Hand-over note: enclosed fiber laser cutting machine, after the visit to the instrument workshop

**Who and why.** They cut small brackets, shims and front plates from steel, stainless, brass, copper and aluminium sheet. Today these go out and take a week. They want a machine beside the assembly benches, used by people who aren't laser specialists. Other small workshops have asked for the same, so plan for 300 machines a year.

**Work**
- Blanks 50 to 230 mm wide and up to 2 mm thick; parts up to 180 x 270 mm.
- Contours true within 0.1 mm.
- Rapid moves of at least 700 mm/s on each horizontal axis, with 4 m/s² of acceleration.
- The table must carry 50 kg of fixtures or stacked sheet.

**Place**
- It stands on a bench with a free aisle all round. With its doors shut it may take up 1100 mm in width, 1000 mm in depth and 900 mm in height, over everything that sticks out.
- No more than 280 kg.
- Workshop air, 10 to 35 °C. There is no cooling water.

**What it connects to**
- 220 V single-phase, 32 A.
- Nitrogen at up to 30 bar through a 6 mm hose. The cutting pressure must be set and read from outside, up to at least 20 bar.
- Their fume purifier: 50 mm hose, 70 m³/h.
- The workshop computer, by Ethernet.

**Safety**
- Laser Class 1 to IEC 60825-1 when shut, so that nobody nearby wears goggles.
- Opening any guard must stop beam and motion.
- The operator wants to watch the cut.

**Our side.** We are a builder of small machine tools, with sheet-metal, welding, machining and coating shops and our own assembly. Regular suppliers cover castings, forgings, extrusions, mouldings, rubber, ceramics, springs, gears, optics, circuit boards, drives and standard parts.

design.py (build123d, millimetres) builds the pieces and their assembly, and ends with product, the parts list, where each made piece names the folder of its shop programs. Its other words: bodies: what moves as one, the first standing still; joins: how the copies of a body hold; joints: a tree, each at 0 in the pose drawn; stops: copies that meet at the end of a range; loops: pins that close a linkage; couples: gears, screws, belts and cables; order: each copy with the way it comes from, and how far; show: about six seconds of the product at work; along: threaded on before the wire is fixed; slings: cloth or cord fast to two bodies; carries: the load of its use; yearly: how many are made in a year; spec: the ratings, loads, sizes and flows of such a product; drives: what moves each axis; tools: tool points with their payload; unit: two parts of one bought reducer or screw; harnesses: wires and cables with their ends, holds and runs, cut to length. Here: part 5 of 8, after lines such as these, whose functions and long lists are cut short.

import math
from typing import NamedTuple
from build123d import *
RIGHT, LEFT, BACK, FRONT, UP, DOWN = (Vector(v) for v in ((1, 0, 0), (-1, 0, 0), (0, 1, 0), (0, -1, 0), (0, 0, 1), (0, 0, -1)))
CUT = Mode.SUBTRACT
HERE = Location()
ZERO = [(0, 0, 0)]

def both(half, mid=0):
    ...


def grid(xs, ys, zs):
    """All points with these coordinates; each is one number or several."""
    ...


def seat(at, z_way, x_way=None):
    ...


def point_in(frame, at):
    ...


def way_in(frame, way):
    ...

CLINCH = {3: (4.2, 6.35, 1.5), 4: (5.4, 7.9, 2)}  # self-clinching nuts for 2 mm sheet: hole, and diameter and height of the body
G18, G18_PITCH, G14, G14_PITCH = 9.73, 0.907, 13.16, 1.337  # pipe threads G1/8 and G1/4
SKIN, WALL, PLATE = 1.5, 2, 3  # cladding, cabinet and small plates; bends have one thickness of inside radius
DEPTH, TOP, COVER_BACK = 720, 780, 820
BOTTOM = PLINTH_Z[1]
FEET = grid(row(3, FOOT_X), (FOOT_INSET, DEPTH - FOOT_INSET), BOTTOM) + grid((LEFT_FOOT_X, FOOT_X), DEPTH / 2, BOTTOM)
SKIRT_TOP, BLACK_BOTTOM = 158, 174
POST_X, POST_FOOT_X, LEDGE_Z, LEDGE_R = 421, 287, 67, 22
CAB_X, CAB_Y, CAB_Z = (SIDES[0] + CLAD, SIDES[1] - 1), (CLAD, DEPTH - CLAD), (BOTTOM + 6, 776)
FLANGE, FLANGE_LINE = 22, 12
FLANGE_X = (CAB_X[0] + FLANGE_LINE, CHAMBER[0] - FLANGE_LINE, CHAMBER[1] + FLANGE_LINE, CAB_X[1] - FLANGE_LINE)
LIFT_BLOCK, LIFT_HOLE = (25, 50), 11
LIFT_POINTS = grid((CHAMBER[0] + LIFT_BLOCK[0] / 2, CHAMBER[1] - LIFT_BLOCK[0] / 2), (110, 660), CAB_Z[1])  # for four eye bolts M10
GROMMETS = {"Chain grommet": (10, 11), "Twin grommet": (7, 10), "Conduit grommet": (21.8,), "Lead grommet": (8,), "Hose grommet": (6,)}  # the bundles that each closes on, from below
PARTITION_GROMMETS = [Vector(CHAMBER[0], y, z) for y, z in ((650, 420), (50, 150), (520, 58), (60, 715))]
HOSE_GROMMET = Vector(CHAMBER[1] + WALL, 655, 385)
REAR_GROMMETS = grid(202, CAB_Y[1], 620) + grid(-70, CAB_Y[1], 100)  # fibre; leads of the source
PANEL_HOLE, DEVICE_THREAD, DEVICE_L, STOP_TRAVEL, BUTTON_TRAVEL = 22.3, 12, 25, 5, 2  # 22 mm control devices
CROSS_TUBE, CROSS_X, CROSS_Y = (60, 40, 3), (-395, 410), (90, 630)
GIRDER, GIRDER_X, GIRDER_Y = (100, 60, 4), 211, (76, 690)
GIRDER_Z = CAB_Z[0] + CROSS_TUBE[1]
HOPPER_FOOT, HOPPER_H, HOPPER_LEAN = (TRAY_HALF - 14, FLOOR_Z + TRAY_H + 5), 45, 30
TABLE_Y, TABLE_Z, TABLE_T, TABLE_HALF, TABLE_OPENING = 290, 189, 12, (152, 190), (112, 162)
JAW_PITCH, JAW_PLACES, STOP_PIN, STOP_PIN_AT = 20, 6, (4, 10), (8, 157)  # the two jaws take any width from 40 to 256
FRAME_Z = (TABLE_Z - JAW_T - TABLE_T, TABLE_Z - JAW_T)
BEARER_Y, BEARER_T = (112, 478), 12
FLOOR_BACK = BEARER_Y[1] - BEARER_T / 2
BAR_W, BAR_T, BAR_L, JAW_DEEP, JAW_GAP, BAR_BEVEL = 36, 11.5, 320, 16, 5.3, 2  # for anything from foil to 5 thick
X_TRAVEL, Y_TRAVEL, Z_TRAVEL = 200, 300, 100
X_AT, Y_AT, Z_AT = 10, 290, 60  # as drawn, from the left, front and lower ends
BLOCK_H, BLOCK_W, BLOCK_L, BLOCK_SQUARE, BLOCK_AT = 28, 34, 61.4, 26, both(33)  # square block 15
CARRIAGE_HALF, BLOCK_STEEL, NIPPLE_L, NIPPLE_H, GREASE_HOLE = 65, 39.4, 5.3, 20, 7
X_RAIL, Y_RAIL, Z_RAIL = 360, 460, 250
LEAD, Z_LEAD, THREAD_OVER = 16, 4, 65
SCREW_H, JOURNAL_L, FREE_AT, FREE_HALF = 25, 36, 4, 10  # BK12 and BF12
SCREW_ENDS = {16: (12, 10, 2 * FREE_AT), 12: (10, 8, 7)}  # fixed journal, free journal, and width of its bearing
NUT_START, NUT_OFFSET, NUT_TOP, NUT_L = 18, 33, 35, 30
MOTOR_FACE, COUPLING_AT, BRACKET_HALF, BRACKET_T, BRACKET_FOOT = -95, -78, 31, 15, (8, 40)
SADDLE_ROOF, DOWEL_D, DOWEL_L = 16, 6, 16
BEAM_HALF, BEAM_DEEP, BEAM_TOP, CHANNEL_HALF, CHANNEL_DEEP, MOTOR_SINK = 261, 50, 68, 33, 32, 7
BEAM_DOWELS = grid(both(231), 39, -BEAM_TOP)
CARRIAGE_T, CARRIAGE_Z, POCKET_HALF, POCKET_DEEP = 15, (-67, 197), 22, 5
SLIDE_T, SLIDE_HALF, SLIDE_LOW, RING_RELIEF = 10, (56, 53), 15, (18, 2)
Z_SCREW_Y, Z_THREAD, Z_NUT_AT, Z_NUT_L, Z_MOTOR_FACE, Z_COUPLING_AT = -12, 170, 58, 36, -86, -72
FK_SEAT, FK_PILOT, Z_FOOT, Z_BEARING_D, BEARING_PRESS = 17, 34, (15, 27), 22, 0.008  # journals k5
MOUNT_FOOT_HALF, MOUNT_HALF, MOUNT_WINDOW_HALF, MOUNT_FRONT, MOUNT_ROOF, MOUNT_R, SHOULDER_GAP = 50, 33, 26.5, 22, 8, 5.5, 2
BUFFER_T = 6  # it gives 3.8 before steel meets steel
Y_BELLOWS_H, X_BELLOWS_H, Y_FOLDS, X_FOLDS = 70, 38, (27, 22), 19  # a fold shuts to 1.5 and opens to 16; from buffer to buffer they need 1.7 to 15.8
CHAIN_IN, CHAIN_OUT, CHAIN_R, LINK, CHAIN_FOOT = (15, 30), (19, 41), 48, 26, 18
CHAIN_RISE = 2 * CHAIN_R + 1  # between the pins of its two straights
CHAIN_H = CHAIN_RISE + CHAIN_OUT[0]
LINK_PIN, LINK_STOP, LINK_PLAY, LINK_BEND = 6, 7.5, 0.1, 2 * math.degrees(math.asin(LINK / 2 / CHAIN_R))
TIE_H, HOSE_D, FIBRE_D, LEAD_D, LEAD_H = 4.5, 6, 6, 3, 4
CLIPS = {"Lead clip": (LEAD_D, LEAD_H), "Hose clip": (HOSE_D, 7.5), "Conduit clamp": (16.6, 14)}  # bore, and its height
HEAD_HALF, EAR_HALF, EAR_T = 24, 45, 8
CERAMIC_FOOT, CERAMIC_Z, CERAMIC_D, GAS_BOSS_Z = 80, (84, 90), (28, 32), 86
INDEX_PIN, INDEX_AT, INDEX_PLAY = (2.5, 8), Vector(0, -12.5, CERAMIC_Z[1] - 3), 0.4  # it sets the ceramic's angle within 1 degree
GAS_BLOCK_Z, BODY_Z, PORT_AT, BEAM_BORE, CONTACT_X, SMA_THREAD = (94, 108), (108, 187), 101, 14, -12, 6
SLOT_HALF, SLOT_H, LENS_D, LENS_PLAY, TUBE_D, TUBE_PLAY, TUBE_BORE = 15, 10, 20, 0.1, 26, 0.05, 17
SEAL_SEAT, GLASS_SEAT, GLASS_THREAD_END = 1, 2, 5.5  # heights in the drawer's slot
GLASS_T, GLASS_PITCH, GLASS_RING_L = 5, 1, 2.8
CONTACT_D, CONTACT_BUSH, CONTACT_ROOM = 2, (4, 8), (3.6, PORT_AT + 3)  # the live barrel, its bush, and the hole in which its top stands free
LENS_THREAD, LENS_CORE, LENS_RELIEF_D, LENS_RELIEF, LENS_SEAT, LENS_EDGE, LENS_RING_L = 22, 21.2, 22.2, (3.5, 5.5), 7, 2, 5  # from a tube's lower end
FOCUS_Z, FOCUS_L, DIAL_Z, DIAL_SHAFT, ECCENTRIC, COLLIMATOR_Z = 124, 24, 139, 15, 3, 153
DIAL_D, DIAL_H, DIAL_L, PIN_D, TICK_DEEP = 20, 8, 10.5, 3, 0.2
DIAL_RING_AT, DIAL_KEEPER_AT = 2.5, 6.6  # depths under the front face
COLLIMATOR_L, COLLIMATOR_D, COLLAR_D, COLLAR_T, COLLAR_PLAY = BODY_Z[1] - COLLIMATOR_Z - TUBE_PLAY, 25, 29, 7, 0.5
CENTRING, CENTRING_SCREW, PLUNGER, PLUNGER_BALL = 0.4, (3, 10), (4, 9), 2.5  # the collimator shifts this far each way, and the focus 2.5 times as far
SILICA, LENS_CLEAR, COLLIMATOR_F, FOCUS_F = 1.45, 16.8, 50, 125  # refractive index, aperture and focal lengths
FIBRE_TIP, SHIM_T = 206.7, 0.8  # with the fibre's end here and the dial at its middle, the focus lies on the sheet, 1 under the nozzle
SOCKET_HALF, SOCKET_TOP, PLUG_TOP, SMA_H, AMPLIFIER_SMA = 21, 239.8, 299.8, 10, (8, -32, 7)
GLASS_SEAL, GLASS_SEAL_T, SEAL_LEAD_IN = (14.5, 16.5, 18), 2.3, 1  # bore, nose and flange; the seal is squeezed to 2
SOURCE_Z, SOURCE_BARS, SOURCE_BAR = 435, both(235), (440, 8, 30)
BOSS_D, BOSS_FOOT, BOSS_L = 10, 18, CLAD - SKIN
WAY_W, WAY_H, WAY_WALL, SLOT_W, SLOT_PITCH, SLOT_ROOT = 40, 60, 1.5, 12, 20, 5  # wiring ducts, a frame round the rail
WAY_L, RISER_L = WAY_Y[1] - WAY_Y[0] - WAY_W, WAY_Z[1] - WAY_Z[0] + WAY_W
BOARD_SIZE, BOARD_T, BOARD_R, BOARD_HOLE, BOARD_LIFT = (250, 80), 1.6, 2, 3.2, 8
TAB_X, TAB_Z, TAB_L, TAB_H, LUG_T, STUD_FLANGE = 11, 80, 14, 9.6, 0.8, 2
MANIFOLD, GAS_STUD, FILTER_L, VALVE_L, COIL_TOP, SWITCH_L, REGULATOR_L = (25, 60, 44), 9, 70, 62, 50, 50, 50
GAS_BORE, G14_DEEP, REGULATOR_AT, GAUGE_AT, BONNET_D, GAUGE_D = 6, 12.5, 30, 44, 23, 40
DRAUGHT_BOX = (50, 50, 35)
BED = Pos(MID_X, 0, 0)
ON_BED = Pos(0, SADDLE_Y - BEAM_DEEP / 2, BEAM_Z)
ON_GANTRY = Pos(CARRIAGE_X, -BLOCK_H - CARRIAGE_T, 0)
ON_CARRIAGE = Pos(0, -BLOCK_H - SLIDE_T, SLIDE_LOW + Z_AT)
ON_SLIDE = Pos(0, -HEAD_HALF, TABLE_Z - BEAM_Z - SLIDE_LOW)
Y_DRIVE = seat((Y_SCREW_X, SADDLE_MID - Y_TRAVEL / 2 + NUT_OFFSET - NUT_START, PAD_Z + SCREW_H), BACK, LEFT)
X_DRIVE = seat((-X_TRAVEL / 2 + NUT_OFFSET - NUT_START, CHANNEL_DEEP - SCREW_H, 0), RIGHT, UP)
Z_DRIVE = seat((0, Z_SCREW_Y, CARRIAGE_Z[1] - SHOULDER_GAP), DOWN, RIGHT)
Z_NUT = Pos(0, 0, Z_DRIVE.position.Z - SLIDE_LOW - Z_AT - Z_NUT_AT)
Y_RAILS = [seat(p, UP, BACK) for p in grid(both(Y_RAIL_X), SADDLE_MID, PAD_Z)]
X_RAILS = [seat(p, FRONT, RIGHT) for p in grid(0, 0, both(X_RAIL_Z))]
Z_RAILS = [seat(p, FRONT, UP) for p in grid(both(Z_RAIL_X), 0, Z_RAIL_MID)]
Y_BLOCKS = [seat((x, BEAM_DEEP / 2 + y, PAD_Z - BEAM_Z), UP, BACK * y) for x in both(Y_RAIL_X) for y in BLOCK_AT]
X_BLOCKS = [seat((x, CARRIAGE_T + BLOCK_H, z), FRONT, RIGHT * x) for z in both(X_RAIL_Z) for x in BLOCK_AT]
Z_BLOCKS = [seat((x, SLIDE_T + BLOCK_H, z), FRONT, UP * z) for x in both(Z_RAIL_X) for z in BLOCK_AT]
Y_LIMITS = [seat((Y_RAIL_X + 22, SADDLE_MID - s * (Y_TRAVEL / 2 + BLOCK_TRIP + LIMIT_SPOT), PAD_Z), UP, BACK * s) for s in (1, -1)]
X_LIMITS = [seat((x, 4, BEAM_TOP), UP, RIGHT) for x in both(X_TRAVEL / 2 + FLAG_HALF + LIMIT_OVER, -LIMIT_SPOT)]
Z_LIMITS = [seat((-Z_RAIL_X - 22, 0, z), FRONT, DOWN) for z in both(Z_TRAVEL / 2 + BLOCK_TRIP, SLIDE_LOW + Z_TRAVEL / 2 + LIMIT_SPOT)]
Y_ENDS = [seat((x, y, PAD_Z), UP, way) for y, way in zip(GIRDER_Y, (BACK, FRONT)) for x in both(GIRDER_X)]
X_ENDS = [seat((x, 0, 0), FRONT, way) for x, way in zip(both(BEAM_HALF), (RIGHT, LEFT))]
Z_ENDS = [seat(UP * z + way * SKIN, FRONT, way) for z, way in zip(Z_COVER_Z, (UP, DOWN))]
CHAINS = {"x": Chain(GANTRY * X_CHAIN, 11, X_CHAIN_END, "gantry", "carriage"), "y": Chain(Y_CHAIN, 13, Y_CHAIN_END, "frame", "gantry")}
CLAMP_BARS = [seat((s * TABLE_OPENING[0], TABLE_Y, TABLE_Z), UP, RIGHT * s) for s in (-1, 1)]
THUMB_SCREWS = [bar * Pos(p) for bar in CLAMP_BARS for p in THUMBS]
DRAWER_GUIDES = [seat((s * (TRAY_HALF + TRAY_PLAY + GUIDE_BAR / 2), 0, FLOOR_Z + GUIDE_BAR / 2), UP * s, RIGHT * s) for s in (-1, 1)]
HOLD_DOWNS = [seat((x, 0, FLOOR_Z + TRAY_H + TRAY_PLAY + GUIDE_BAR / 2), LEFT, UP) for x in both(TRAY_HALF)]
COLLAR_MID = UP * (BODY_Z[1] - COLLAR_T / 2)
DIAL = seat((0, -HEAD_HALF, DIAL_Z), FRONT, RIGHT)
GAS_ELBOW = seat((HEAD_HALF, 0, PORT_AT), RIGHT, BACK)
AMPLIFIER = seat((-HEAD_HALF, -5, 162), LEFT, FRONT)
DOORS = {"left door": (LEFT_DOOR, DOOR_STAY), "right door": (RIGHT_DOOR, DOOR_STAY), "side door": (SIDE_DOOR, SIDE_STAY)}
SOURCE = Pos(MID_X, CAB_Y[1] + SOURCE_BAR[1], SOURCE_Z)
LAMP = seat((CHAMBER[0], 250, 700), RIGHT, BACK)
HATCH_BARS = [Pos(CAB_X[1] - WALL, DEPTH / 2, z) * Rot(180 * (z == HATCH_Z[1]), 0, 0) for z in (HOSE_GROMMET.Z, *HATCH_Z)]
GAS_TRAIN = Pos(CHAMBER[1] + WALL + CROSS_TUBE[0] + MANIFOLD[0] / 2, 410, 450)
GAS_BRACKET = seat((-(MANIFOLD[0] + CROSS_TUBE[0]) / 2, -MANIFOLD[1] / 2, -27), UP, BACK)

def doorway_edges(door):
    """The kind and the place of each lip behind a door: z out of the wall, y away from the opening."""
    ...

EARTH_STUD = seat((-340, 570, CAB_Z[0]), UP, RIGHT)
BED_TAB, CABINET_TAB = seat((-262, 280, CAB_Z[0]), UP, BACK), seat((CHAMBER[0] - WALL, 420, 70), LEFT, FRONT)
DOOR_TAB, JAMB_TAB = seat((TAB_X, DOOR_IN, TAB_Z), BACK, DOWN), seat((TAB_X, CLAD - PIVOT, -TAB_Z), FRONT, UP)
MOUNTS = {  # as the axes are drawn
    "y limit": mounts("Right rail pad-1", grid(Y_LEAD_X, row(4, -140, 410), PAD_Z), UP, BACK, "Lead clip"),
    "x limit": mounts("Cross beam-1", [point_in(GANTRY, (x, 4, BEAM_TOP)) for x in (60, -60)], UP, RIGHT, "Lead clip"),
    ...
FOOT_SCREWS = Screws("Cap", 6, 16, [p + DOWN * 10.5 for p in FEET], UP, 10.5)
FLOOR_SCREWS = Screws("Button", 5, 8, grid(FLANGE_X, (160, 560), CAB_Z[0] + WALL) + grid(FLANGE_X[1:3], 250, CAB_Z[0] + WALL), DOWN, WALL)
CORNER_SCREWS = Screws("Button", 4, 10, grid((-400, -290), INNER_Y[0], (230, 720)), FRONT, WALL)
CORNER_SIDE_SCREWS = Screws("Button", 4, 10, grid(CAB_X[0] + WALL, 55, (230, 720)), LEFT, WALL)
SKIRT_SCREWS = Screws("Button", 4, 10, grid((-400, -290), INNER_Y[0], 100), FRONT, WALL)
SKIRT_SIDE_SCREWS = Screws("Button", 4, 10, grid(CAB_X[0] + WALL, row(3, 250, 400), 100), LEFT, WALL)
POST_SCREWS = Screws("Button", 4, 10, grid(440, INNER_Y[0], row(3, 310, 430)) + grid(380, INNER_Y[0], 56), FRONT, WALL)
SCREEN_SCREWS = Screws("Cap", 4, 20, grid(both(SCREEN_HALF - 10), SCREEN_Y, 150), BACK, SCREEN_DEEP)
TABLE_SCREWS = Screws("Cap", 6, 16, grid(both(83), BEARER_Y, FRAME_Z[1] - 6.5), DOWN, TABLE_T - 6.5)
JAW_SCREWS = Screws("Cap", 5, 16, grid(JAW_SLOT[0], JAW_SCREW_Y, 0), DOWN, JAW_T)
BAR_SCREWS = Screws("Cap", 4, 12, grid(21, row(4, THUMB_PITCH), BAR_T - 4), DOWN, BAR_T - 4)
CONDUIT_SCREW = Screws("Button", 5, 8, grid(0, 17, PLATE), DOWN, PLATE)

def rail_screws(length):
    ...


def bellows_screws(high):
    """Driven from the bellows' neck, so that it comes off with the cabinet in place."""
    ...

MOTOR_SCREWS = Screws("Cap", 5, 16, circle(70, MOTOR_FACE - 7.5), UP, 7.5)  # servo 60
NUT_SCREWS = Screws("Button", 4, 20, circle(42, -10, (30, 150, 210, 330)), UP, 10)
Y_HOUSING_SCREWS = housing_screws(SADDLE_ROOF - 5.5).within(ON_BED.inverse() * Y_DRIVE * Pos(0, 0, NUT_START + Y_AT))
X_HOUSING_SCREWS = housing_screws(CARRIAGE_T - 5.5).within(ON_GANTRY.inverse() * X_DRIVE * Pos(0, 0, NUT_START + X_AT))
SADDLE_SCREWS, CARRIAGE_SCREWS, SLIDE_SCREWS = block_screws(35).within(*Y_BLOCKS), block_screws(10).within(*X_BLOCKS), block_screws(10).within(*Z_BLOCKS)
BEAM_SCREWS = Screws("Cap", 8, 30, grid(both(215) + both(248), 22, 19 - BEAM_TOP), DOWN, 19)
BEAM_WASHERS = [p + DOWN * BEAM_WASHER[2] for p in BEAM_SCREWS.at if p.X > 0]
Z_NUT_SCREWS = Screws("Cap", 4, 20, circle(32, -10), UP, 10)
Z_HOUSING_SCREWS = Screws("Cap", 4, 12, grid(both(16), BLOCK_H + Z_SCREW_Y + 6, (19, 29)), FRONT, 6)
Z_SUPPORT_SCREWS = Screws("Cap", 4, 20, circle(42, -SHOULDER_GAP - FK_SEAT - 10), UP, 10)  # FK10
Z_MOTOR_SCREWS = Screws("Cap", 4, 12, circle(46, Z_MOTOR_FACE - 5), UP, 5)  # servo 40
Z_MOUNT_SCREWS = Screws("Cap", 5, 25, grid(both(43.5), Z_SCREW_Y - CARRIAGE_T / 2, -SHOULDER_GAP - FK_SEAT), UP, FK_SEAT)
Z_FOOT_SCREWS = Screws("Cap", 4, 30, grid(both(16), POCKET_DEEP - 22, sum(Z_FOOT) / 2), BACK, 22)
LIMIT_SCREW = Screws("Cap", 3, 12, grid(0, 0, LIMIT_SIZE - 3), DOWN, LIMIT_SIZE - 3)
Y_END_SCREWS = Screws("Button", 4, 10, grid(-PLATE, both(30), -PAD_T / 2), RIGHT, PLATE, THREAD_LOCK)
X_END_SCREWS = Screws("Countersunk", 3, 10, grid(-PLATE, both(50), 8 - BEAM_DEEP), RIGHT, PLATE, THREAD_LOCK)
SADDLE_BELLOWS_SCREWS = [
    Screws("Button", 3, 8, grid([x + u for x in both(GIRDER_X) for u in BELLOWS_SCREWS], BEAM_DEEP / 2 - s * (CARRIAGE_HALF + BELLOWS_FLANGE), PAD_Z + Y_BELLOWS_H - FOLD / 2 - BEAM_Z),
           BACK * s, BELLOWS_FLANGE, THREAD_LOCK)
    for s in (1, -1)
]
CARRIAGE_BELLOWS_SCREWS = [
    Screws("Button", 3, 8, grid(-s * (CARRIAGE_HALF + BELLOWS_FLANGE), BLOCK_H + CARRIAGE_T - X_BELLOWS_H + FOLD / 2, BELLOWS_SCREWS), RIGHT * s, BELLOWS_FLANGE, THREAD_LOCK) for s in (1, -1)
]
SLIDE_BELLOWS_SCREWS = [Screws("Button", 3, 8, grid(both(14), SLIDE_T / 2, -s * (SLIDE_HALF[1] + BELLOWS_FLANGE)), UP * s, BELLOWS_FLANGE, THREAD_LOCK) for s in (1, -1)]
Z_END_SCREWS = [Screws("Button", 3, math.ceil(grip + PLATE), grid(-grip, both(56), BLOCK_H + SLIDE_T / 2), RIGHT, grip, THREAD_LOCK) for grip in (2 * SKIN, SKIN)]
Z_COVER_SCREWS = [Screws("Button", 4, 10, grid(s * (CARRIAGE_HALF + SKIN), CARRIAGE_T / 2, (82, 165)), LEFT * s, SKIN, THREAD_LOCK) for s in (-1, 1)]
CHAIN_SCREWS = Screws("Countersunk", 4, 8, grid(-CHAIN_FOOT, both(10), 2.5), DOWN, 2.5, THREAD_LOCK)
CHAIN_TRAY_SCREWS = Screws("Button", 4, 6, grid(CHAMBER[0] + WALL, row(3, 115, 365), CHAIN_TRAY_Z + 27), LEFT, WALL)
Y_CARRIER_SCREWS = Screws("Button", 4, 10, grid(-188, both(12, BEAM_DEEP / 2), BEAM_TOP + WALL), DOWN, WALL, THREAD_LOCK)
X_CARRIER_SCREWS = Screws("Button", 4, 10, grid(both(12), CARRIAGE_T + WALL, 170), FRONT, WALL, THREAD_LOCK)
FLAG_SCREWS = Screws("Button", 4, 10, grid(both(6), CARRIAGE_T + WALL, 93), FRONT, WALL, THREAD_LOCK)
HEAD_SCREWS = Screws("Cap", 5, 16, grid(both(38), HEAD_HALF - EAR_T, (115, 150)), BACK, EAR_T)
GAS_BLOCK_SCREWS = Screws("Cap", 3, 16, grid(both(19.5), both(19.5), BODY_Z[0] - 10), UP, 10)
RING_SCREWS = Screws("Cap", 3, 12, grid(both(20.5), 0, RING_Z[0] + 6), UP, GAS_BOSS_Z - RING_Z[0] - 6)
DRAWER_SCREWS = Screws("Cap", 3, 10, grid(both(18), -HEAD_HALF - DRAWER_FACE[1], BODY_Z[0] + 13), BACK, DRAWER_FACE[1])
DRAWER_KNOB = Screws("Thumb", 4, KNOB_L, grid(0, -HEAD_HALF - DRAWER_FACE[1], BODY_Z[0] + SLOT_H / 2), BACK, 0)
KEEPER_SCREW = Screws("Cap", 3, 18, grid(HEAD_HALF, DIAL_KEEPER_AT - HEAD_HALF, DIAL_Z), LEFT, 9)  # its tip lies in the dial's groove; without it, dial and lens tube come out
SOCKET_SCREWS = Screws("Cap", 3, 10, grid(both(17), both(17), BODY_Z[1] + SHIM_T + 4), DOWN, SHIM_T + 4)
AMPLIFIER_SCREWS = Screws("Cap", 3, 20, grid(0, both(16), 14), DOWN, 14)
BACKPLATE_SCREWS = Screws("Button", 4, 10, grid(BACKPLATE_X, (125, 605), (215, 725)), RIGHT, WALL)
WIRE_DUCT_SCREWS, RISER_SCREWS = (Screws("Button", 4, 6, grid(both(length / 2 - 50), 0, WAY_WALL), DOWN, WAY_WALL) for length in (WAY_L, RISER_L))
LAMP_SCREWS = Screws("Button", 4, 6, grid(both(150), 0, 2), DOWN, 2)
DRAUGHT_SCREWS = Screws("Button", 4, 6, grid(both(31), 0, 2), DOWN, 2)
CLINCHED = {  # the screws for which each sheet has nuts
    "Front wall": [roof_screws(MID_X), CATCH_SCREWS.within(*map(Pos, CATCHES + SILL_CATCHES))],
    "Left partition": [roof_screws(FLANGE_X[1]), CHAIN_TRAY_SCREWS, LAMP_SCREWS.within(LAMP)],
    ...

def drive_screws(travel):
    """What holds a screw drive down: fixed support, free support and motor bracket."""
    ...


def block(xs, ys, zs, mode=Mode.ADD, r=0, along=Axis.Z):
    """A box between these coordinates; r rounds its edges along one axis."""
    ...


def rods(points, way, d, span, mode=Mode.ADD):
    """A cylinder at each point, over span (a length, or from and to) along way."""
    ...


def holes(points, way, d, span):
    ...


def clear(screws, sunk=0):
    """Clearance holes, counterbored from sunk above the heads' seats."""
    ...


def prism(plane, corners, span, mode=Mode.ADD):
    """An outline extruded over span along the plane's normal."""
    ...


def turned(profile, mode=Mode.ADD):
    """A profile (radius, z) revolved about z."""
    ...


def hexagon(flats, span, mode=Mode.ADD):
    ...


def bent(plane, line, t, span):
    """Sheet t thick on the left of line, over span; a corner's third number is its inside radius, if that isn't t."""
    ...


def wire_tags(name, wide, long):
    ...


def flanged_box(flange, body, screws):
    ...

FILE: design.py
def slotted_duct(length, screws):
    block(both(length / 2), both(WAY_W / 2), (0, WAY_H))
    block(both(length / 2), both(WAY_W / 2 - WAY_WALL), (WAY_WALL, WAY_H - 1), CUT)
    block(both(length / 2), both(WAY_W / 2 - WAY_WALL - 0.6), (WAY_WALL, WAY_H), CUT)  # the fingers' tips hook over the cover's beads
    with Locations((0, 0, SLOT_ROOT + WAY_H / 2)), GridLocations(SLOT_PITCH, 1, round(length / SLOT_PITCH), 1):
        Box(SLOT_W, WAY_W, WAY_H, mode=CUT)
    clear(screws)


def make_wire_duct():
    with BuildPart() as duct:
        slotted_duct(WAY_L, WIRE_DUCT_SCREWS)
    return duct.part


def make_riser_duct():
    with BuildPart() as duct:
        slotted_duct(RISER_L, RISER_SCREWS)
        for x in both(RISER_L / 2):
            block(both(WAY_W + SLOT_PITCH / 2, x), both(WAY_W), (WAY_WALL, WAY_H), CUT)  # fingers broken out where the ducts meet
    return duct.part


def make_duct_cover(length):
    tip = WAY_W / 2 - WAY_WALL - 0.6
    side = [(tip - 1, 0), (tip - 1, -4), (tip - 0.3, -4), (tip + 0.5, -1.6), (tip, -1), (tip, 0), (WAY_W / 2, 0), (WAY_W / 2, WAY_WALL)]
    with BuildPart() as cover:
        prism(Plane.YZ, side + [(-u, v) for u, v in side[::-1]], both(length / 2))
    return cover.part


def make_clip(d, high):
    jaw = d / 2 + 1
    with BuildPart() as clip:
        block(both(8), both(d + 1), (0, 1), r=1)
        block(both(3), both(jaw), (0, high + jaw))
        holes(grid(0, 0, high), RIGHT, d, both(3))
        block(both(3), both(d / 3), (high, high + jaw), CUT)
    return clip.part


def make_conduit_clamp():
    d, high = CLIPS["Conduit clamp"]
    with BuildPart() as clamp:
        block(both(6), (-d / 2, CONDUIT_SCREW.at[0].Y + 6), (0, CONDUIT_SCREW.grip), r=2)
        block(both(5), both(d / 2), (0, high))
        rods(grid(0, 0, high), RIGHT, d + 4, both(5))
        holes(grid(0, 0, high), RIGHT, d, both(5))
        clear(CONDUIT_SCREW)
    return clamp.part


def make_clinch_nut(d):
    hole, body, high = CLINCH[d]
    with BuildPart() as nut:
        rods(ZERO, UP, body, high)
        rods(ZERO, DOWN, hole + 0.05, 1.4)  # the sheet flows into a knurl and an undercut on this shank
        holes(ZERO, UP, d, both(WALL))
    return nut.part


def make_weld_boss():
    """Its foot spreads the load into the thin sheet."""
    with BuildPart() as boss:
        rods(ZERO, UP, BOSS_D, BOSS_L)
        rods(ZERO, UP, BOSS_FOOT, (BOSS_L - SKIN, BOSS_L))
        holes(ZERO, UP, 4, BOSS_L)
    return boss.part


def make_weld_stud(d, length, flange, thick):
    with BuildPart() as stud:
        rods(ZERO, UP, d, length)
        rods(ZERO, UP, flange, thick)
    return stud.part


def make_earth_tab():
    with BuildPart() as tab:
        bent(Plane.XZ, [(-4, 0), (4, 0), (4, TAB_H - LUG_T), (TAB_L, TAB_H - LUG_T)], LUG_T, both(6.3 / 2))
        block((-12, 0), both(4.5), (0, LUG_T))
    return tab.part


def make_tie_mount():
    with BuildPart() as mount:
        block(both(9.5), both(9.5), (0, 1.5), r=2)
        block(both(4), both(3), (0, TIE_H))
        block(both(2.2), both(3), (1.5, 3.2), CUT)
    return mount.part


def make_board_standoff():
    with BuildPart() as standoff:
        hexagon(5.5, (0, BOARD_LIFT))
        rods(ZERO, DOWN, 3, 6)
        holes(ZERO, UP, 3, (2, BOARD_LIFT))
    return standoff.part


def gas_unit(length):
    """A round body with a hexagon at its foot, on an adjustable G1/4 stud: a lock nut with an O-ring seals it at any angle."""
    rods(ZERO, UP, G14, (-GAS_STUD, 5))
    hexagon(19, (0, 4))
    hexagon(21, (5, 10))
    rods(ZERO, UP, 20, (5, length))


def make_gas_filter():
    with BuildPart() as part:
        gas_unit(FILTER_L)
        holes(ZERO, UP, GAS_BORE, both(FILTER_L))
    return part.part


def make_gas_regulator():
    middle = UP * REGULATOR_AT
    gauge = middle + FRONT * GAUGE_AT
    with BuildPart() as regulator:
        gas_unit(REGULATOR_L)
        block(both(17), both(12), (10, REGULATOR_L), r=4, along=Axis.X)
        for d, span in ((BONNET_D, 52), (8, 58), (22, (58, 72))):  # spring bonnet, spindle and knob
            rods([middle], RIGHT, d, span)
        rods([middle], FRONT, 10, GAUGE_AT)
        rods([gauge], RIGHT, 14, (-8, 30))
        rods([gauge], RIGHT, GAUGE_D, (30, 52))  # its dial looks out of the hatch
        holes([gauge], RIGHT, GAUGE_D - 4, (51, 52))
        holes(ZERO, UP, G14, (REGULATOR_L - G14_DEEP, REGULATOR_L))
        holes(ZERO, UP, GAS_BORE, both(REGULATOR_L))
    return regulator.part


def make_gas_valve():
    with BuildPart() as valve:
        gas_unit(VALVE_L)
        block(both(12), both(14), (10, 46))
        block(both(11), (14, COIL_TOP), (13, 43), r=3, along=Axis.Y)  # the coil
        holes(ZERO, UP, GAS_BORE, both(VALVE_L))
    return valve.part


def make_pressure_switch():
    with BuildPart() as switch:
        gas_unit(SWITCH_L)
        wire_tags("Pressure switch", 6.3, 8)
    return switch.part


def make_draught_switch():
    """Its spigot looks through the partition into the chamber; the other side of its diaphragm breathes in the gas bay."""
    with BuildPart() as switch:
        flanged_box((74, 20), DRAUGHT_BOX, DRAUGHT_SCREWS)
        rods(ZERO, DOWN, GAS_BORE, 2 * WALL)
        holes(ZERO, DOWN, 3, 2 * WALL)
        wire_tags("Draught switch", 6.3, 8)
    return switch.part


# ---------------------------------------------------------------- bought: on the head
def make_lens(focal):
    """Plano-convex."""
    r, rim = (SILICA - 1) * focal, (LENS_CLEAR / 2, LENS_EDGE)
    apex = (0, LENS_EDGE + r - math.sqrt(r**2 - rim[0] ** 2))
    with BuildPart() as lens:
        with BuildSketch(Plane.XZ):
            with BuildLine():
                Polyline(apex, (0, 0), (LENS_D / 2, 0), (LENS_D / 2, LENS_EDGE), rim)
                TangentArc(apex, rim, tangent=(1, 0))
            make_face()
        revolve(axis=Axis.Z)
    return lens.part


def make_glass_seal():
    """Its flange is caught between the glass and a step of the drawer."""
    bore, nose, flange = GLASS_SEAL
    with BuildPart() as seal:
        rods(ZERO, DOWN, flange, GLASS_SEAT - SEAL_SEAT)
        rods(ZERO, DOWN, nose, GLASS_SEAL_T)
        holes(ZERO, DOWN, bore, GLASS_SEAL_T)
    return seal.part


def make_contact_pin():
    """Its barrel is live: it stands in a bush, and the socket's centre contact bears on its free top."""
    with BuildPart() as pin:
        rods(ZERO, UP, CONTACT_D, (CERAMIC_Z[1], PORT_AT + 1.5))
        rods(ZERO, UP, 1.5, (CERAMIC_Z[1] - 0.5, PORT_AT))
    return pin.part


def make_ceramic_pin():
    """A sprung probe, drawn pressed in by 0.8: its point bears with 1 N on the stem's collar."""
    with BuildPart() as pin:
        rods(ZERO, UP, 3, both(0.5, CERAMIC_Z[1] - 1))
        rods(ZERO, UP, 1.5, (CERAMIC_FOOT + 1.5, CERAMIC_Z[1] - 1))
        turned([(0, CERAMIC_FOOT), (0.2, CERAMIC_FOOT), (0.5, CERAMIC_FOOT + 0.5), (0.5, CERAMIC_FOOT + 2), (0, CERAMIC_FOOT + 2)])
    return pin.part


def make_plunger_body():
    d, length = PLUNGER
    with BuildPart() as body:
        rods(ZERO, DOWN, d, length)
        holes(ZERO, DOWN, PLUNGER_BALL + 0.05, 0.6 * length)
        block(both(d), both(0.3), both(0.7, -length), CUT)
    return body.part


def make_plunger_ball():
    with BuildPart() as ball, Locations(UP * (2 * CENTRING - PLUNGER_BALL / 2)):
        Sphere(PLUNGER_BALL / 2)
    return ball.part


def make_sensor_socket():
    with BuildPart() as socket:
        hexagon(8, (0, 2))
        rods(ZERO, UP, SMA_THREAD, (-4.5, SMA_H))
        holes(ZERO, UP, 1.2, both(SMA_H))
    return socket.part


def make_height_amplifier():
    with BuildPart() as amplifier:
        block(both(15), both(22.5), (0, AMPLIFIER_SCREWS.grip), r=2)
        rods([AMPLIFIER_SMA], BACK, 6, SMA_H)
        clear(AMPLIFIER_SCREWS)
    return amplifier.part


def make_gas_elbow():
    with BuildPart() as elbow:
        rods(ZERO, DOWN, G18, 6)
        hexagon(12, (0, 5))
        rods(ZERO, UP, 11, 22)
        rods(grid(0, 0, 15), BACK, 10, 22)
        holes(ZERO, UP, 4, (-6, 17))
        holes(grid(0, 0, 15), BACK, 6, 22)
    return elbow.part


def make_fibre_socket():
    """QBH bayonet."""
    with BuildPart() as socket:
        block(both(SOCKET_HALF), both(SOCKET_HALF), (BODY_Z[1] + SHIM_T, BODY_Z[1] + SOCKET_SCREWS.grip), r=3)
        rods(ZERO, UP, 30, (BODY_Z[1] + SHIM_T, SOCKET_TOP))
        rods(ZERO, UP, 36, (SOCKET_TOP - 20, SOCKET_TOP))
        holes(ZERO, UP, 16, SOCKET_TOP)
        clear(SOCKET_SCREWS)
    return socket.part


def make_fibre_plug():
    with BuildPart() as plug:
        turned([(0, FIBRE_TIP), (8, FIBRE_TIP), (8, SOCKET_TOP), (12, SOCKET_TOP), (12, PLUG_TOP - 22), (5, PLUG_TOP), (0, PLUG_TOP)])
    return plug.part


# ---------------------------------------------------------------- putting it together
PLACES, BODIES, JOINS = {}, {"frame": []}, []


def several(things):
    return things if isinstance(things, list) else [things]


def xyz(vector):
    return [round(v, 3) + 0.0 for v in Vector(vector)]


class Job:
    """Steps of assembly for pieces of one body, placed in one datum. A move leads from a piece's place outward."""

    def __init__(self, frame=HERE, body="frame", steps=None):
        self.frame, self.body, self.steps = frame, body, [] if steps is None else steps

    def at(self, frame=HERE, body=None):
        return Job(self.frame * frame, body or self.body, self.steps)

    def aside(self, frame=HERE, body=None):
        return Job(self.frame * frame, body or self.body)

    def place(self, name, places=HERE, **joins):
        copies = []
        for place in several(places):
            PLACES.setdefault(name, []).append(self.frame * place)
            copies.append(f"{name}-{len(PLACES[name])}")
            JOINS.extend([copies[-1], other, how] for how, others in joins.items() for other in several(others))
        BODIES.setdefault(self.body, []).extend(copies)
        return copies

    def step(self, copies, *moves, **more):
        moves = [way_in(self.frame, move) for move in moves]
        if len(moves) == 1:
            more.update({"from": xyz(moves[0].normalized()), "travel": round(moves[0].length)})
        elif moves:
            more["path"] = [xyz(move) for move in moves]
        self.steps.append({"put": copies, **more})
        return copies

    def put(self, name, places=HERE, *moves, **joins):
        return self.step(self.place(name, places, **joins), *moves)

    def screw(self, screws, *then, sunk=0, **more):
        copies = self.place(f"{screws.head} screw M{screws.d}x{screws.length}{screws.lock}", [seat(p, -screws.way) for p in screws.at])
        self.step(copies, screws.way * -(screws.length + sunk + 1), *then, **more)

    def clinched(self, name, *moves, **joins):
        """A sheet whose nuts are pressed in before it is fitted."""
        bench = self.aside()
        sheet = bench.put(name, **joins)
        for screws in CLINCHED[name]:
            bench.put(f"Clinch nut M{screws.d}", [seat(p + screws.way * (screws.grip + WALL), screws.way) for p in screws.at], screws.way * 5, press=sheet)
        self.take(f"{name.lower()} with nuts", bench, *moves)
        return sheet

    def stick(self, *sets, lift=10):
        for mount in (mount for name in sets for mount in MOUNTS[name]):
            Job(mount.place, self.body, self.steps).put(mount.name, HERE, UP * lift, glue=mount.host)

    def take(self, name, group, *moves):
        """A group that was built aside; its moves are in its own datum."""
        self.steps.append({"group": name, "steps": group.steps})
        Job(group.frame, steps=self.steps).step(["@" + name], *moves)


def build_bed(job):
    base = job.put("Base plate")
    job.put("Left plinth", HERE, DOWN * 14, weld=base)
    job.put("Right plinth", HERE, DOWN * 14, weld=base)
    tubes = job.put("Cross tube", [Pos(CROSS_X[0], y, CAB_Z[0]) for y in CROSS_Y], UP * 30, weld=base)
    bed = job.at(BED)
    girders = bed.put("Girder", [seat((x, GIRDER_Y[0], GIRDER_Z), UP, BACK) for x in both(GIRDER_X)], UP * 30, weld=tubes)
    for y, way in zip(GIRDER_Y, (FRONT, BACK)):
        for x, girder in zip(both(GIRDER_X), girders):
            bed.put("Girder cap", seat((x, y, GIRDER_Z + GIRDER[1] / 2), way, RIGHT), way * 10, weld=girder)
    floor = bed.put("Fume floor", HERE, UP * 80, weld=tubes[0])
    bed.put("Drawer guide", DRAWER_GUIDES, UP * 80, weld=floor)
    bearers = [bed.put(name, HERE, UP * 80, weld=girders + floor)[0] for name in ("Front bearer", "Rear bearer")]
    bed.put("Drawer guide", HOLD_DOWNS, FRONT * FLOOR_BACK, weld=bearers)
    bed.put("Hopper side", [seat((s * HOPPER_FOOT[0], sum(BEARER_Y) / 2, HOPPER_FOOT[1]), UP, RIGHT * s) * Rot(0, HOPPER_LEAN, 0) for s in (-1, 1)], UP * 60, weld=bearers)
    bed.put("Left rail pad", HERE, UP * 60, weld=girders[0])
    bed.put("Right rail pad", HERE, UP * 60, weld=girders[1])
    job.put("Earth stud", EARTH_STUD, UP * 20, weld=base)
    job.put("Earth tab", BED_TAB, UP * 20, weld=base)
    job.put("Foot", [Pos(p) for p in FEET], DOWN * 14)  # the weldment has now been machined and coated
    job.screw(FOOT_SCREWS, sunk=BOTTOM)
    for y, tube in zip(CROSS_Y, tubes):
        for x, way in zip(CROSS_X, (LEFT, RIGHT)):
            job.put("Tube bush", seat((x, y, CAB_Z[0] + CROSS_TUBE[1] / 2), UP, way), way * 20, press=tube)
    for mount in MOUNTS["feeder conduit"]:
        job.put(mount.name, mount.place, UP * 30)
        job.screw(CONDUIT_SCREW.within(mount.place))
    screen = bed.aside()
    screen.put("Screen spacer", [seat(p + BACK * SKIN, BACK) for p in SCREEN_SCREWS.at], BACK * 20, weld=screen.put("Spark screen"))
    bed.take("spark screen", screen, UP * 120)
    bed.screw(SCREEN_SCREWS)
    bed.put("Table frame", HERE, UP * 30)
    bed.screw(TABLE_SCREWS, sunk=TABLE_T)
    jaws = bed.put("Lower jaw", CLAMP_BARS, UP * 20)
    bed.screw(JAW_SCREWS.within(*CLAMP_BARS))
    for x, jaw in zip(both(TABLE_OPENING[0] + STOP_PIN_AT[0]), jaws):
        bed.put("Stop pin", Pos(x, TABLE_Y + STOP_PIN_AT[1], FRAME_Z[1]), UP * 20, press=jaw)
    bed.put("Clamp bar", CLAMP_BARS, UP * 20)
    bed.screw(BAR_SCREWS.within(*CLAMP_BARS), sunk=BAR_T)
    bed.put("Work sheet", HERE, FRONT * 400, rests=jaws)
    bed.step([bed.at(body=f"thumb screw {k}").place("Thumb screw", place)[0] for k, place in enumerate(THUMB_SCREWS, 1)], UP * 20)


def lay_rails(job, rider, axis, length, rails, blocks, shifts):
    """The blocks are pushed along by shifts for the screws under them."""
    for k, rail in enumerate(rails):
        job.step(job.place(f"{axis} rail", rail) + rider.place(f"{axis} block", blocks[2 * k:2 * k + 2]), way_in(rail, UP * 80))
    screws = rail_screws(length).within(*rails)
    covered = [p for p in screws.at if any((point_in(job.frame, p) - guide.position).length < BLOCK_L / 2 + NIPPLE_L + 5 for guide in PLACES[f"{axis} block"])]
    job.screw(screws._replace(at=[p for p in screws.at if p not in covered]))
    job.screw(screws._replace(at=covered), aside={f"{axis} block-{k + 1}": xyz(way_in(job.frame * rails[0], RIGHT * shifts[k % 2])) for k in range(4)})


def fit_support(drive, rotor, axis, name, place, buffer_at, move):
    """A support unit with its inner ring, and the buffer that ends the overtravel."""
    unit = drive.aside()
    support = unit.place(name, place)
    unit.step(support + rotor.place(f"{name} inner", place))
    unit.put("Buffer", Pos(0, 0, buffer_at), move.normalized() * -10, glue=support)
    drive.take(f"{axis} {name.lower()}", unit, move)


def fit_coupling(rotor, axis, name, at):
    rotor.put(name, Pos(0, 0, at), DOWN * 60, clamp=[f"{axis} ball screw-1", f"{axis} motor shaft-1"])


def fit_motor(job, rotor, axis, place, screws):
    job.step(job.place(f"{axis} motor", place) + rotor.place(f"{axis} motor shaft", place), DOWN * 40)
    job.screw(screws)


def fit_screw_drive(job, rider, axis, frame, travel, at, plugs):
    drive = job.aside(frame)
    rotor, nut = drive.at(body=f"{axis.lower()} screw"), drive.at(Pos(0, 0, NUT_START + at), rider.body)
    free_end = travel + THREAD_OVER + FREE_AT
    drive.step(rotor.place(f"{axis} ball screw") + nut.place(f"{axis} ball nut"))
    nut.put("Grease elbow", HERE, BACK * 20)
    nut.put("Nut housing", HERE, UP * (free_end - at))
    nut.screw(NUT_SCREWS)
    fit_support(drive, rotor, axis, "Fixed support", HERE, -SHOULDER_GAP, DOWN * 60)
    fit_support(drive, rotor, axis, "Free support", Pos(0, 0, free_end), free_end - FREE_HALF - BUFFER_T, UP * 30)
    JOINS.append([BODIES[rotor.body][-1], f"{axis} ball screw-1", "press"])
    rotor.put("Circlip", Pos(0, 0, free_end + FREE_AT), UP * 15, snap=f"{axis} ball screw-1")
    fit_coupling(rotor, axis, "Coupling", COUPLING_AT)
    motor = drive.aside()
    motor.put("Motor bracket")
    fit_motor(motor, rotor, axis, Pos(0, 0, MOTOR_FACE) * Rot(0, 0, plugs), MOTOR_SCREWS)
    drive.take(f"{axis} motor", motor, DOWN * 60)
    job.take(f"{axis} drive", drive, BACK * 90)
    for screws in drive_screws(travel):
        job.at(frame).screw(screws)


def fit_limits(job, places, name="Limit sensor"):
    job.put(name, places, way_in(places[0], UP * 40))
    job.screw(LIMIT_SCREW.within(*places))


def fit_bellows(job, rider, names, ends, plate, plate_screws, high, rider_screws):
    for name, end in zip(names, ends):
        side = job.at(end)
        side.put(plate, HERE, LEFT * 20)
        side.screw(plate_screws)
        side.put(name, HERE, UP * 90)
        side.screw(bellows_screws(high))
    for screws in rider_screws:
        rider.screw(screws)


def crossing(beyond, low, high):
    """The value between low and high from which beyond holds."""
    while high - low > 1e-4:
        middle = (low + high) / 2
        low, high = (low, middle) if beyond(middle) else (middle, high)
    return high


def link_slopes(chain, moved=0):
    """The angle of each link from the lower straight, when the axis has moved so far toward the bend."""

    def slopes(start, bend):
        return [min(180, max(0, (k - start) * bend)) for k in range(chain.links)]

    def span(angles, part):
        return LINK * sum(part(math.radians(angle)) for angle in angles)

    def lying(start):
        return slopes(start, crossing(lambda bend: span(slopes(start, bend), math.sin) < CHAIN_RISE, LINK_BEND - 2, LINK_BEND))

    return lying(crossing(lambda start: span(lying(start), math.cos) > chain.reach + moved, -1, chain.links - 6))


def pin_bends(chain, moved=0):
    slopes = link_slopes(chain, moved)
    return [b - a for a, b in zip([0] + slopes, slopes)]


def fit_chain(job, axis):
    """Both ends are screwed down; then each link's cheeks are sprung over the pins of the one before."""
    chain, pin = CHAINS[axis], Vector(0, 0, CHAIN_OUT[0] / 2)
    fixed = Job(chain.place, chain.fixed_body, job.steps)
    moving = fixed.at(Pos(chain.reach, 0, CHAIN_H) * Rot(180, 0, 0), chain.moving_body)
    for end, name, turn, *then in ((fixed, "Fixed chain end", 0), (moving, "Moving chain end", 180, RIGHT * 80)):
        end.put(name, Pos(pin) * Rot(0, 0, turn), UP * 30, *then)
        end.screw(CHAIN_SCREWS, sunk=CHAIN_IN[0])
    for k, slope in enumerate(link_slopes(chain), 1):
        link = Pos(pin) * Rot(0, -slope, 0)
        fixed.step(fixed.at(body=f"{axis} link {k}").place("Chain link", link), in_place="opened")
        pin = point_in(link, RIGHT * LINK)

def build_gantry(bed):
    gantry = bed.at(ON_BED, "gantry")
    lay_rails(bed, gantry, "Y", Y_RAIL, Y_RAILS, Y_BLOCKS, (-125, -125))
    fit_screw_drive(bed, gantry, "Y", Y_DRIVE, Y_TRAVEL, Y_AT, plugs=90)
    fit_limits(bed, Y_LIMITS)
    bed.stick("y limit", "feeder", "source", "front tube", "controls")
    saddles = gantry.step(gantry.place("Left saddle") + gantry.place("Right saddle"), UP * 60)
    gantry.screw(SADDLE_SCREWS, sunk=SADDLE_ROOF + 2)
    gantry.screw(Y_HOUSING_SCREWS, sunk=SADDLE_ROOF)
    fit_bellows(bed, gantry, ["Front bellows"] * 2 + ["Rear bellows"] * 2, Y_ENDS, "Y end plate", Y_END_SCREWS, Y_BELLOWS_H, SADDLE_BELLOWS_SCREWS)
    for at, saddle_copy in zip(BEAM_DOWELS, saddles):
        gantry.put("Beam dowel", Pos(at + DOWN * (DOWEL_L / 2)), UP * 20, press=saddle_copy)
    gantry.put("Cross beam", HERE, UP * 30)
    gantry.put("Beam washer", [Pos(p) for p in BEAM_WASHERS], UP * 2 * BEAM_TOP)
    gantry.screw(BEAM_SCREWS, sunk=2 * BEAM_TOP)
    gantry.clinched("Y chain carrier", UP * 20)
    gantry.screw(Y_CARRIER_SCREWS)
    return gantry


def build_carriage(gantry):
    carriage = gantry.at(ON_GANTRY, "carriage")
    lay_rails(gantry, carriage, "X", X_RAIL, X_RAILS, X_BLOCKS, (140, 140))
    fit_screw_drive(gantry, carriage, "X", X_DRIVE, X_TRAVEL, X_AT, plugs=180)
    fit_limits(gantry, X_LIMITS, "X limit sensor")
    gantry.stick("x limit", "beam", "x chain")
    carriage.put("X carriage", HERE, FRONT * 40)
    carriage.screw(CARRIAGE_SCREWS, sunk=CARRIAGE_T)
    carriage.screw(X_HOUSING_SCREWS, sunk=CARRIAGE_T)
    carriage.put("X limit flag", HERE, BACK * 90)
    carriage.screw(FLAG_SCREWS)
    carriage.clinched("X chain carrier", UP * 40)
    carriage.screw(X_CARRIER_SCREWS)
    fit_chain(gantry, "x")
    fit_bellows(gantry, carriage, ["Left bellows", "Right bellows"], X_ENDS, "X end plate", X_END_SCREWS, X_BELLOWS_H, CARRIAGE_BELLOWS_SCREWS)
    return carriage


def build_slide(carriage):
    slide = carriage.at(ON_CARRIAGE, "slide")
    lay_rails(carriage, slide, "Z", Z_RAIL, Z_RAILS, Z_BLOCKS, (-45, 35))
    fit_limits(carriage, Z_LIMITS)
    carriage.stick("z limit", lift=40)
    drive = carriage.aside(Z_DRIVE)
    rotor, nut = drive.at(body="z screw"), drive.at(Z_NUT, "slide")
    drive.put("Z motor mount")
    drive.step(drive.place("Flange support") + rotor.place("Flange support inner"), DOWN * 21, BACK * 60)
    drive.screw(Z_SUPPORT_SCREWS)
    drive.put("Buffer", Pos(0, 0, -SHOULDER_GAP), UP * 10, glue="Flange support-1")
    drive.step(rotor.place("Z ball screw") + nut.place("Z ball nut"), UP * 60)
    nut.put("Z nut housing", HERE, UP * 130)
    nut.screw(Z_NUT_SCREWS)
    foot = carriage.aside()
    foot.put("Buffer", Pos(0, Z_SCREW_Y, Z_FOOT[1]), UP * 10, glue=foot.put("Z bearing block"))
    drive.take("Z foot", foot, DOWN * 40)
    tail = Pos(0, 0, Z_THREAD)
    drive.step(drive.place("Bearing outer ring", tail) + rotor.place("Bearing inner ring", tail, press="Z ball screw-1"), UP * 30)
    rotor.put("Z circlip", tail * Pos(0, 0, SCREW_ENDS[12][2]), UP * 15, snap="Z ball screw-1")
    fit_coupling(rotor, "Z", "Z coupling", Z_COUPLING_AT)
    fit_motor(drive, rotor, "Z", Pos(0, 0, Z_MOTOR_FACE) * Rot(0, 0, 180), Z_MOTOR_SCREWS)
    carriage.take("Z drive", drive, DOWN * 200)
    carriage.screw(Z_MOUNT_SCREWS.within(Z_DRIVE))
    carriage.screw(Z_FOOT_SCREWS)
    carriage.stick("z motor", lift=30)
    slide.put("Z slide", HERE, FRONT * 30)
    slide.screw(SLIDE_SCREWS, sunk=SLIDE_T)
    carriage.at(Z_DRIVE * Z_NUT, "slide").screw(Z_HOUSING_SCREWS, sunk=SLIDE_T)
    cover_slide(carriage, slide)
    return slide


def cover_slide(carriage, slide):
    for name, end, screws in zip(("Lower bellows", "Upper bellows"), Z_ENDS, SLIDE_BELLOWS_SCREWS):
        carriage.put(name, end, FRONT * 20)
        slide.screw(screws)
    for name, screws in zip(("Left Z cover", "Right Z cover"), Z_COVER_SCREWS):
        carriage.put(name, HERE, screws.way * -20)
        carriage.screw(screws)
    carriage.put("Spatter plate", HERE, FRONT * 50)
    for screws, end in zip(Z_END_SCREWS, Z_ENDS):
        carriage.screw(screws.within(end))


def fit_lens(head, name, z):
    cell = head.aside(Pos(0, 0, z), "focus" if name == "Focus" else None)
    cell.put(f"{name} tube")
    crown = UP if name == "Focus" else DOWN  # both crowns face the parallel beam
    cell.put(f"{name} lens", seat(UP * (LENS_SEAT - LENS_EDGE / 2) - crown * (LENS_EDGE / 2), crown), DOWN * 12)
    cell.put("Lens ring", Pos(0, 0, LENS_SEAT - LENS_EDGE - LENS_RING_L), DOWN * 8)
    head.take(f"{name.lower()} cell", cell, UP * 80)


def build_head(slide):
    head = slide.aside(ON_SLIDE)
    head.put("Head body")
    fit_lens(head, "Focus", FOCUS_Z)
    dial = head.aside(DIAL, "dial")
    dial.put("Focus dial")
    dial.put("Eccentric pin", Pos(ECCENTRIC, 0, -DIAL_L - 3), DOWN * 8, press="Focus dial-1")
    dial.put("Dial O-ring", Pos(0, 0, -DIAL_RING_AT), DOWN * 15)
    head.take("dial", dial, UP * 20)
    head.screw(KEEPER_SCREW, sunk=EAR_HALF - HEAD_HALF)
    fit_lens(head, "Collimator", COLLIMATOR_Z)
    for way in (FRONT, RIGHT):
        head.put("Centring screw", seat(COLLAR_MID + way * (COLLAR_D / 2 + CENTRING_SCREW[1]), way), way * 35)
        plunger = seat(COLLAR_MID - way * (COLLAR_D / 2 + CENTRING), way)
        head.step(head.place("Plunger body", plunger) + head.place("Plunger ball", plunger * Pos(0, 0, -CENTRING)), way * -35)  # pressed in by half its stroke
    head.put("Focus shim", HERE, UP * 20)
    head.put("Fibre socket", HERE, UP * 20)
    head.screw(SOCKET_SCREWS)
    gas_block = head.put("Gas block", HERE, DOWN * 20)
    head.screw(GAS_BLOCK_SCREWS, sunk=4)
    head.put("Index pin", Pos(INDEX_AT), DOWN * 20, press=gas_block)
    bush = head.put("Contact bush", Pos(CONTACT_X, 0, CERAMIC_Z[1]), DOWN * 20, press=gas_block)
    head.put("Contact pin", Pos(CONTACT_X, 0, 0), DOWN * 20, press=bush)
    socket = seat((-HEAD_HALF, 0, PORT_AT), LEFT)
    head.step(head.place("Sensor socket", socket) + head.place("Centre contact", socket), LEFT * 35)
    head.put("Nozzle O-ring", Pos(0, 0, CERAMIC_Z[1] + 0.4), DOWN * 20)
    tip = head.aside()
    tip.put("Ceramic ring")
    tip.put("Nozzle stem", HERE, DOWN * 12, glue="Ceramic ring-1")
    tip.put("Ceramic pin", Pos(CONTACT_X, 0, 0), UP * 15, glue="Ceramic ring-1")
    head.take("sensor tip", tip, DOWN * 20)
    head.put("Sensor cone", HERE, DOWN * 80)
    head.put("Locking ring", HERE, DOWN * 100)
    head.screw(RING_SCREWS, sunk=6)
    head.put("Nozzle", HERE, DOWN * 10)
    drawer = head.aside()
    drawer.put("Window drawer")
    glass = drawer.at(Pos(0, 0, BODY_Z[0] + GLASS_SEAT))
    glass.put("Glass seal", HERE, UP * 20)
    glass.put("Protective glass", HERE, UP * 20)
    glass.put("Glass ring", Pos(0, 0, GLASS_T), UP * 20)
    drawer.put("Drawer knob", seat(DRAWER_KNOB.at[0], FRONT), FRONT * 15)
    head.take("window drawer", drawer, FRONT * 50)
    head.screw(DRAWER_SCREWS)
    slide.take("cutting head", head, FRONT * 40)
    fitted = slide.at(ON_SLIDE)
    fitted.screw(HEAD_SCREWS)
    fitted.put("Gas elbow", GAS_ELBOW, RIGHT * 30)
    fitted.put("Height amplifier", AMPLIFIER, FRONT * 50)
    fitted.screw(AMPLIFIER_SCREWS.within(AMPLIFIER))
    fitted.put("Fibre plug", HERE, UP * 50, clamp="Fibre socket-1")  # a bayonet, which the socket's ring draws tight


def weld_bosses(job, onto, *sets):
    for screws in sets:
        job.put("Weld boss", [seat(p + screws.way * screws.grip, screws.way) for p in screws.at], screws.way * -25, weld=onto)


def build_cabinet(job):
    box = job.aside()
    front = box.clinched("Front wall")
    walls = [box.clinched(name, BACK * 30, weld=front)[0] for name in ("Left partition", "Right partition", "Left wall", "Right wall")]
    weld_bosses(box, walls[0], BACKPLATE_SCREWS)
    for points, way, wall in zip((LIFT_POINTS[:2], LIFT_POINTS[2:]), (RIGHT, LEFT), walls):
        box.put("Lifting block", [Pos(p) for p in points], way * 30, weld=wall)
    box.put("Gas bracket", GAS_TRAIN * GAS_BRACKET, RIGHT * 30, weld=walls[1])
    box.put("Hatch bar", HATCH_BARS, LEFT * 30, weld=walls[3])
    box.put("Air hood", HERE, RIGHT * 30, weld=walls[1])
    box.put("Drawer tunnel", HERE, BACK * 30, weld=front)
    box.put("Switch shelf", HERE, BACK * 60, weld=front + walls[1:2])
    rear = box.clinched("Rear wall", BACK * 30, weld=walls)
    box.put("Source bar", [SOURCE * Pos(0, 0, z) for z in SOURCE_BARS], BACK * 20, weld=rear)
    for door, wall in zip(DOORS, (front, front, walls[2])):
        doorway = box.at(DOORS[door][0])
        doorway.put("Earth tab", JAMB_TAB, FRONT * 20, weld=wall)
        for kind, edge in doorway_edges(door):
            doorway.put(f"{kind} lip", edge, FRONT * 20, weld=wall)
    box.put("Earth tab", CABINET_TAB, LEFT * 20, weld=walls[0])
    clad_cabinet(box)
    job.take("cabinet", box, UP * 660)
    for x, way in zip(FLANGE_X, (RIGHT, LEFT) * 2):
        job.screw(FLOOR_SCREWS._replace(at=[p for p in FLOOR_SCREWS.at if p.X == x]), way * 30)
    for name, at in zip(GROMMETS, PARTITION_GROMMETS):
        job.put(name, seat(at + LEFT * WALL, LEFT, UP), LEFT * 10, snap=walls[0])
    job.put("Fibre grommet", seat(REAR_GROMMETS[0] + FRONT * WALL, FRONT), FRONT * 10, snap=rear)
    job.put("Conduit grommet", seat(REAR_GROMMETS[1], BACK), BACK * 10, snap=rear)
    job.put("Hose grommet", seat(HOSE_GROMMET, RIGHT), RIGHT * 30, snap=walls[1])
    job.stick("hose", "sill", "header", "side door", "gas", "y motor", "left fans", "right fans", "bay hose", lift=30)
    job.clinched("Chain tray", FRONT * 90, UP * 460)
    job.screw(CHAIN_TRAY_SCREWS, sunk=50)
    fit_chain(job, "y")
    job.put("Lamp", LAMP, RIGHT * 30, UP * 110)
    job.screw(LAMP_SCREWS.within(LAMP), sunk=LIFT_BLOCK[0])


def clad_cabinet(job):
    for name, edge, zs, sets in (
        ("Corner panel", "Corner cap", (BLACK_BOTTOM, TOP - SKIN), (CORNER_SCREWS, CORNER_SIDE_SCREWS)),
        ("Left skirt", "Skirt cap", (SKIRT_TOP - SKIN,), (SKIRT_SCREWS, SKIRT_SIDE_SCREWS)),
        ("Right post", "Post rim", (0,), (POST_SCREWS,)),
    ):
        cladding = job.aside()
        sheet = cladding.put(name)
        weld_bosses(cladding, sheet, *sets)
        for z in zs:
            cladding.put(edge, Pos(0, 0, z), {0: BACK, BLACK_BOTTOM: DOWN}.get(z, UP) * 25, weld=sheet)
        job.take(name.lower(), cladding, sum((screws.way for screws in sets), Vector()) * 40)
        for screws in sets:
            job.screw(screws, sunk=FLANGE)


def fit_device(job, at, legend, turn, fixed, moving, body):
    panel = job.at(seat(at, FRONT, RIGHT))
    panel.put(legend, Rot(0, 0, turn), UP * 5, FRONT * 6, UP * 25)
    unit = panel.step(panel.place(fixed) + panel.at(body=body).place(moving), UP * 60)
    panel.put("Panel nut", Pos(0, 0, -WALL - 4), DOWN * DEVICE_L, RIGHT * (POST_X - at.X))
    return unit
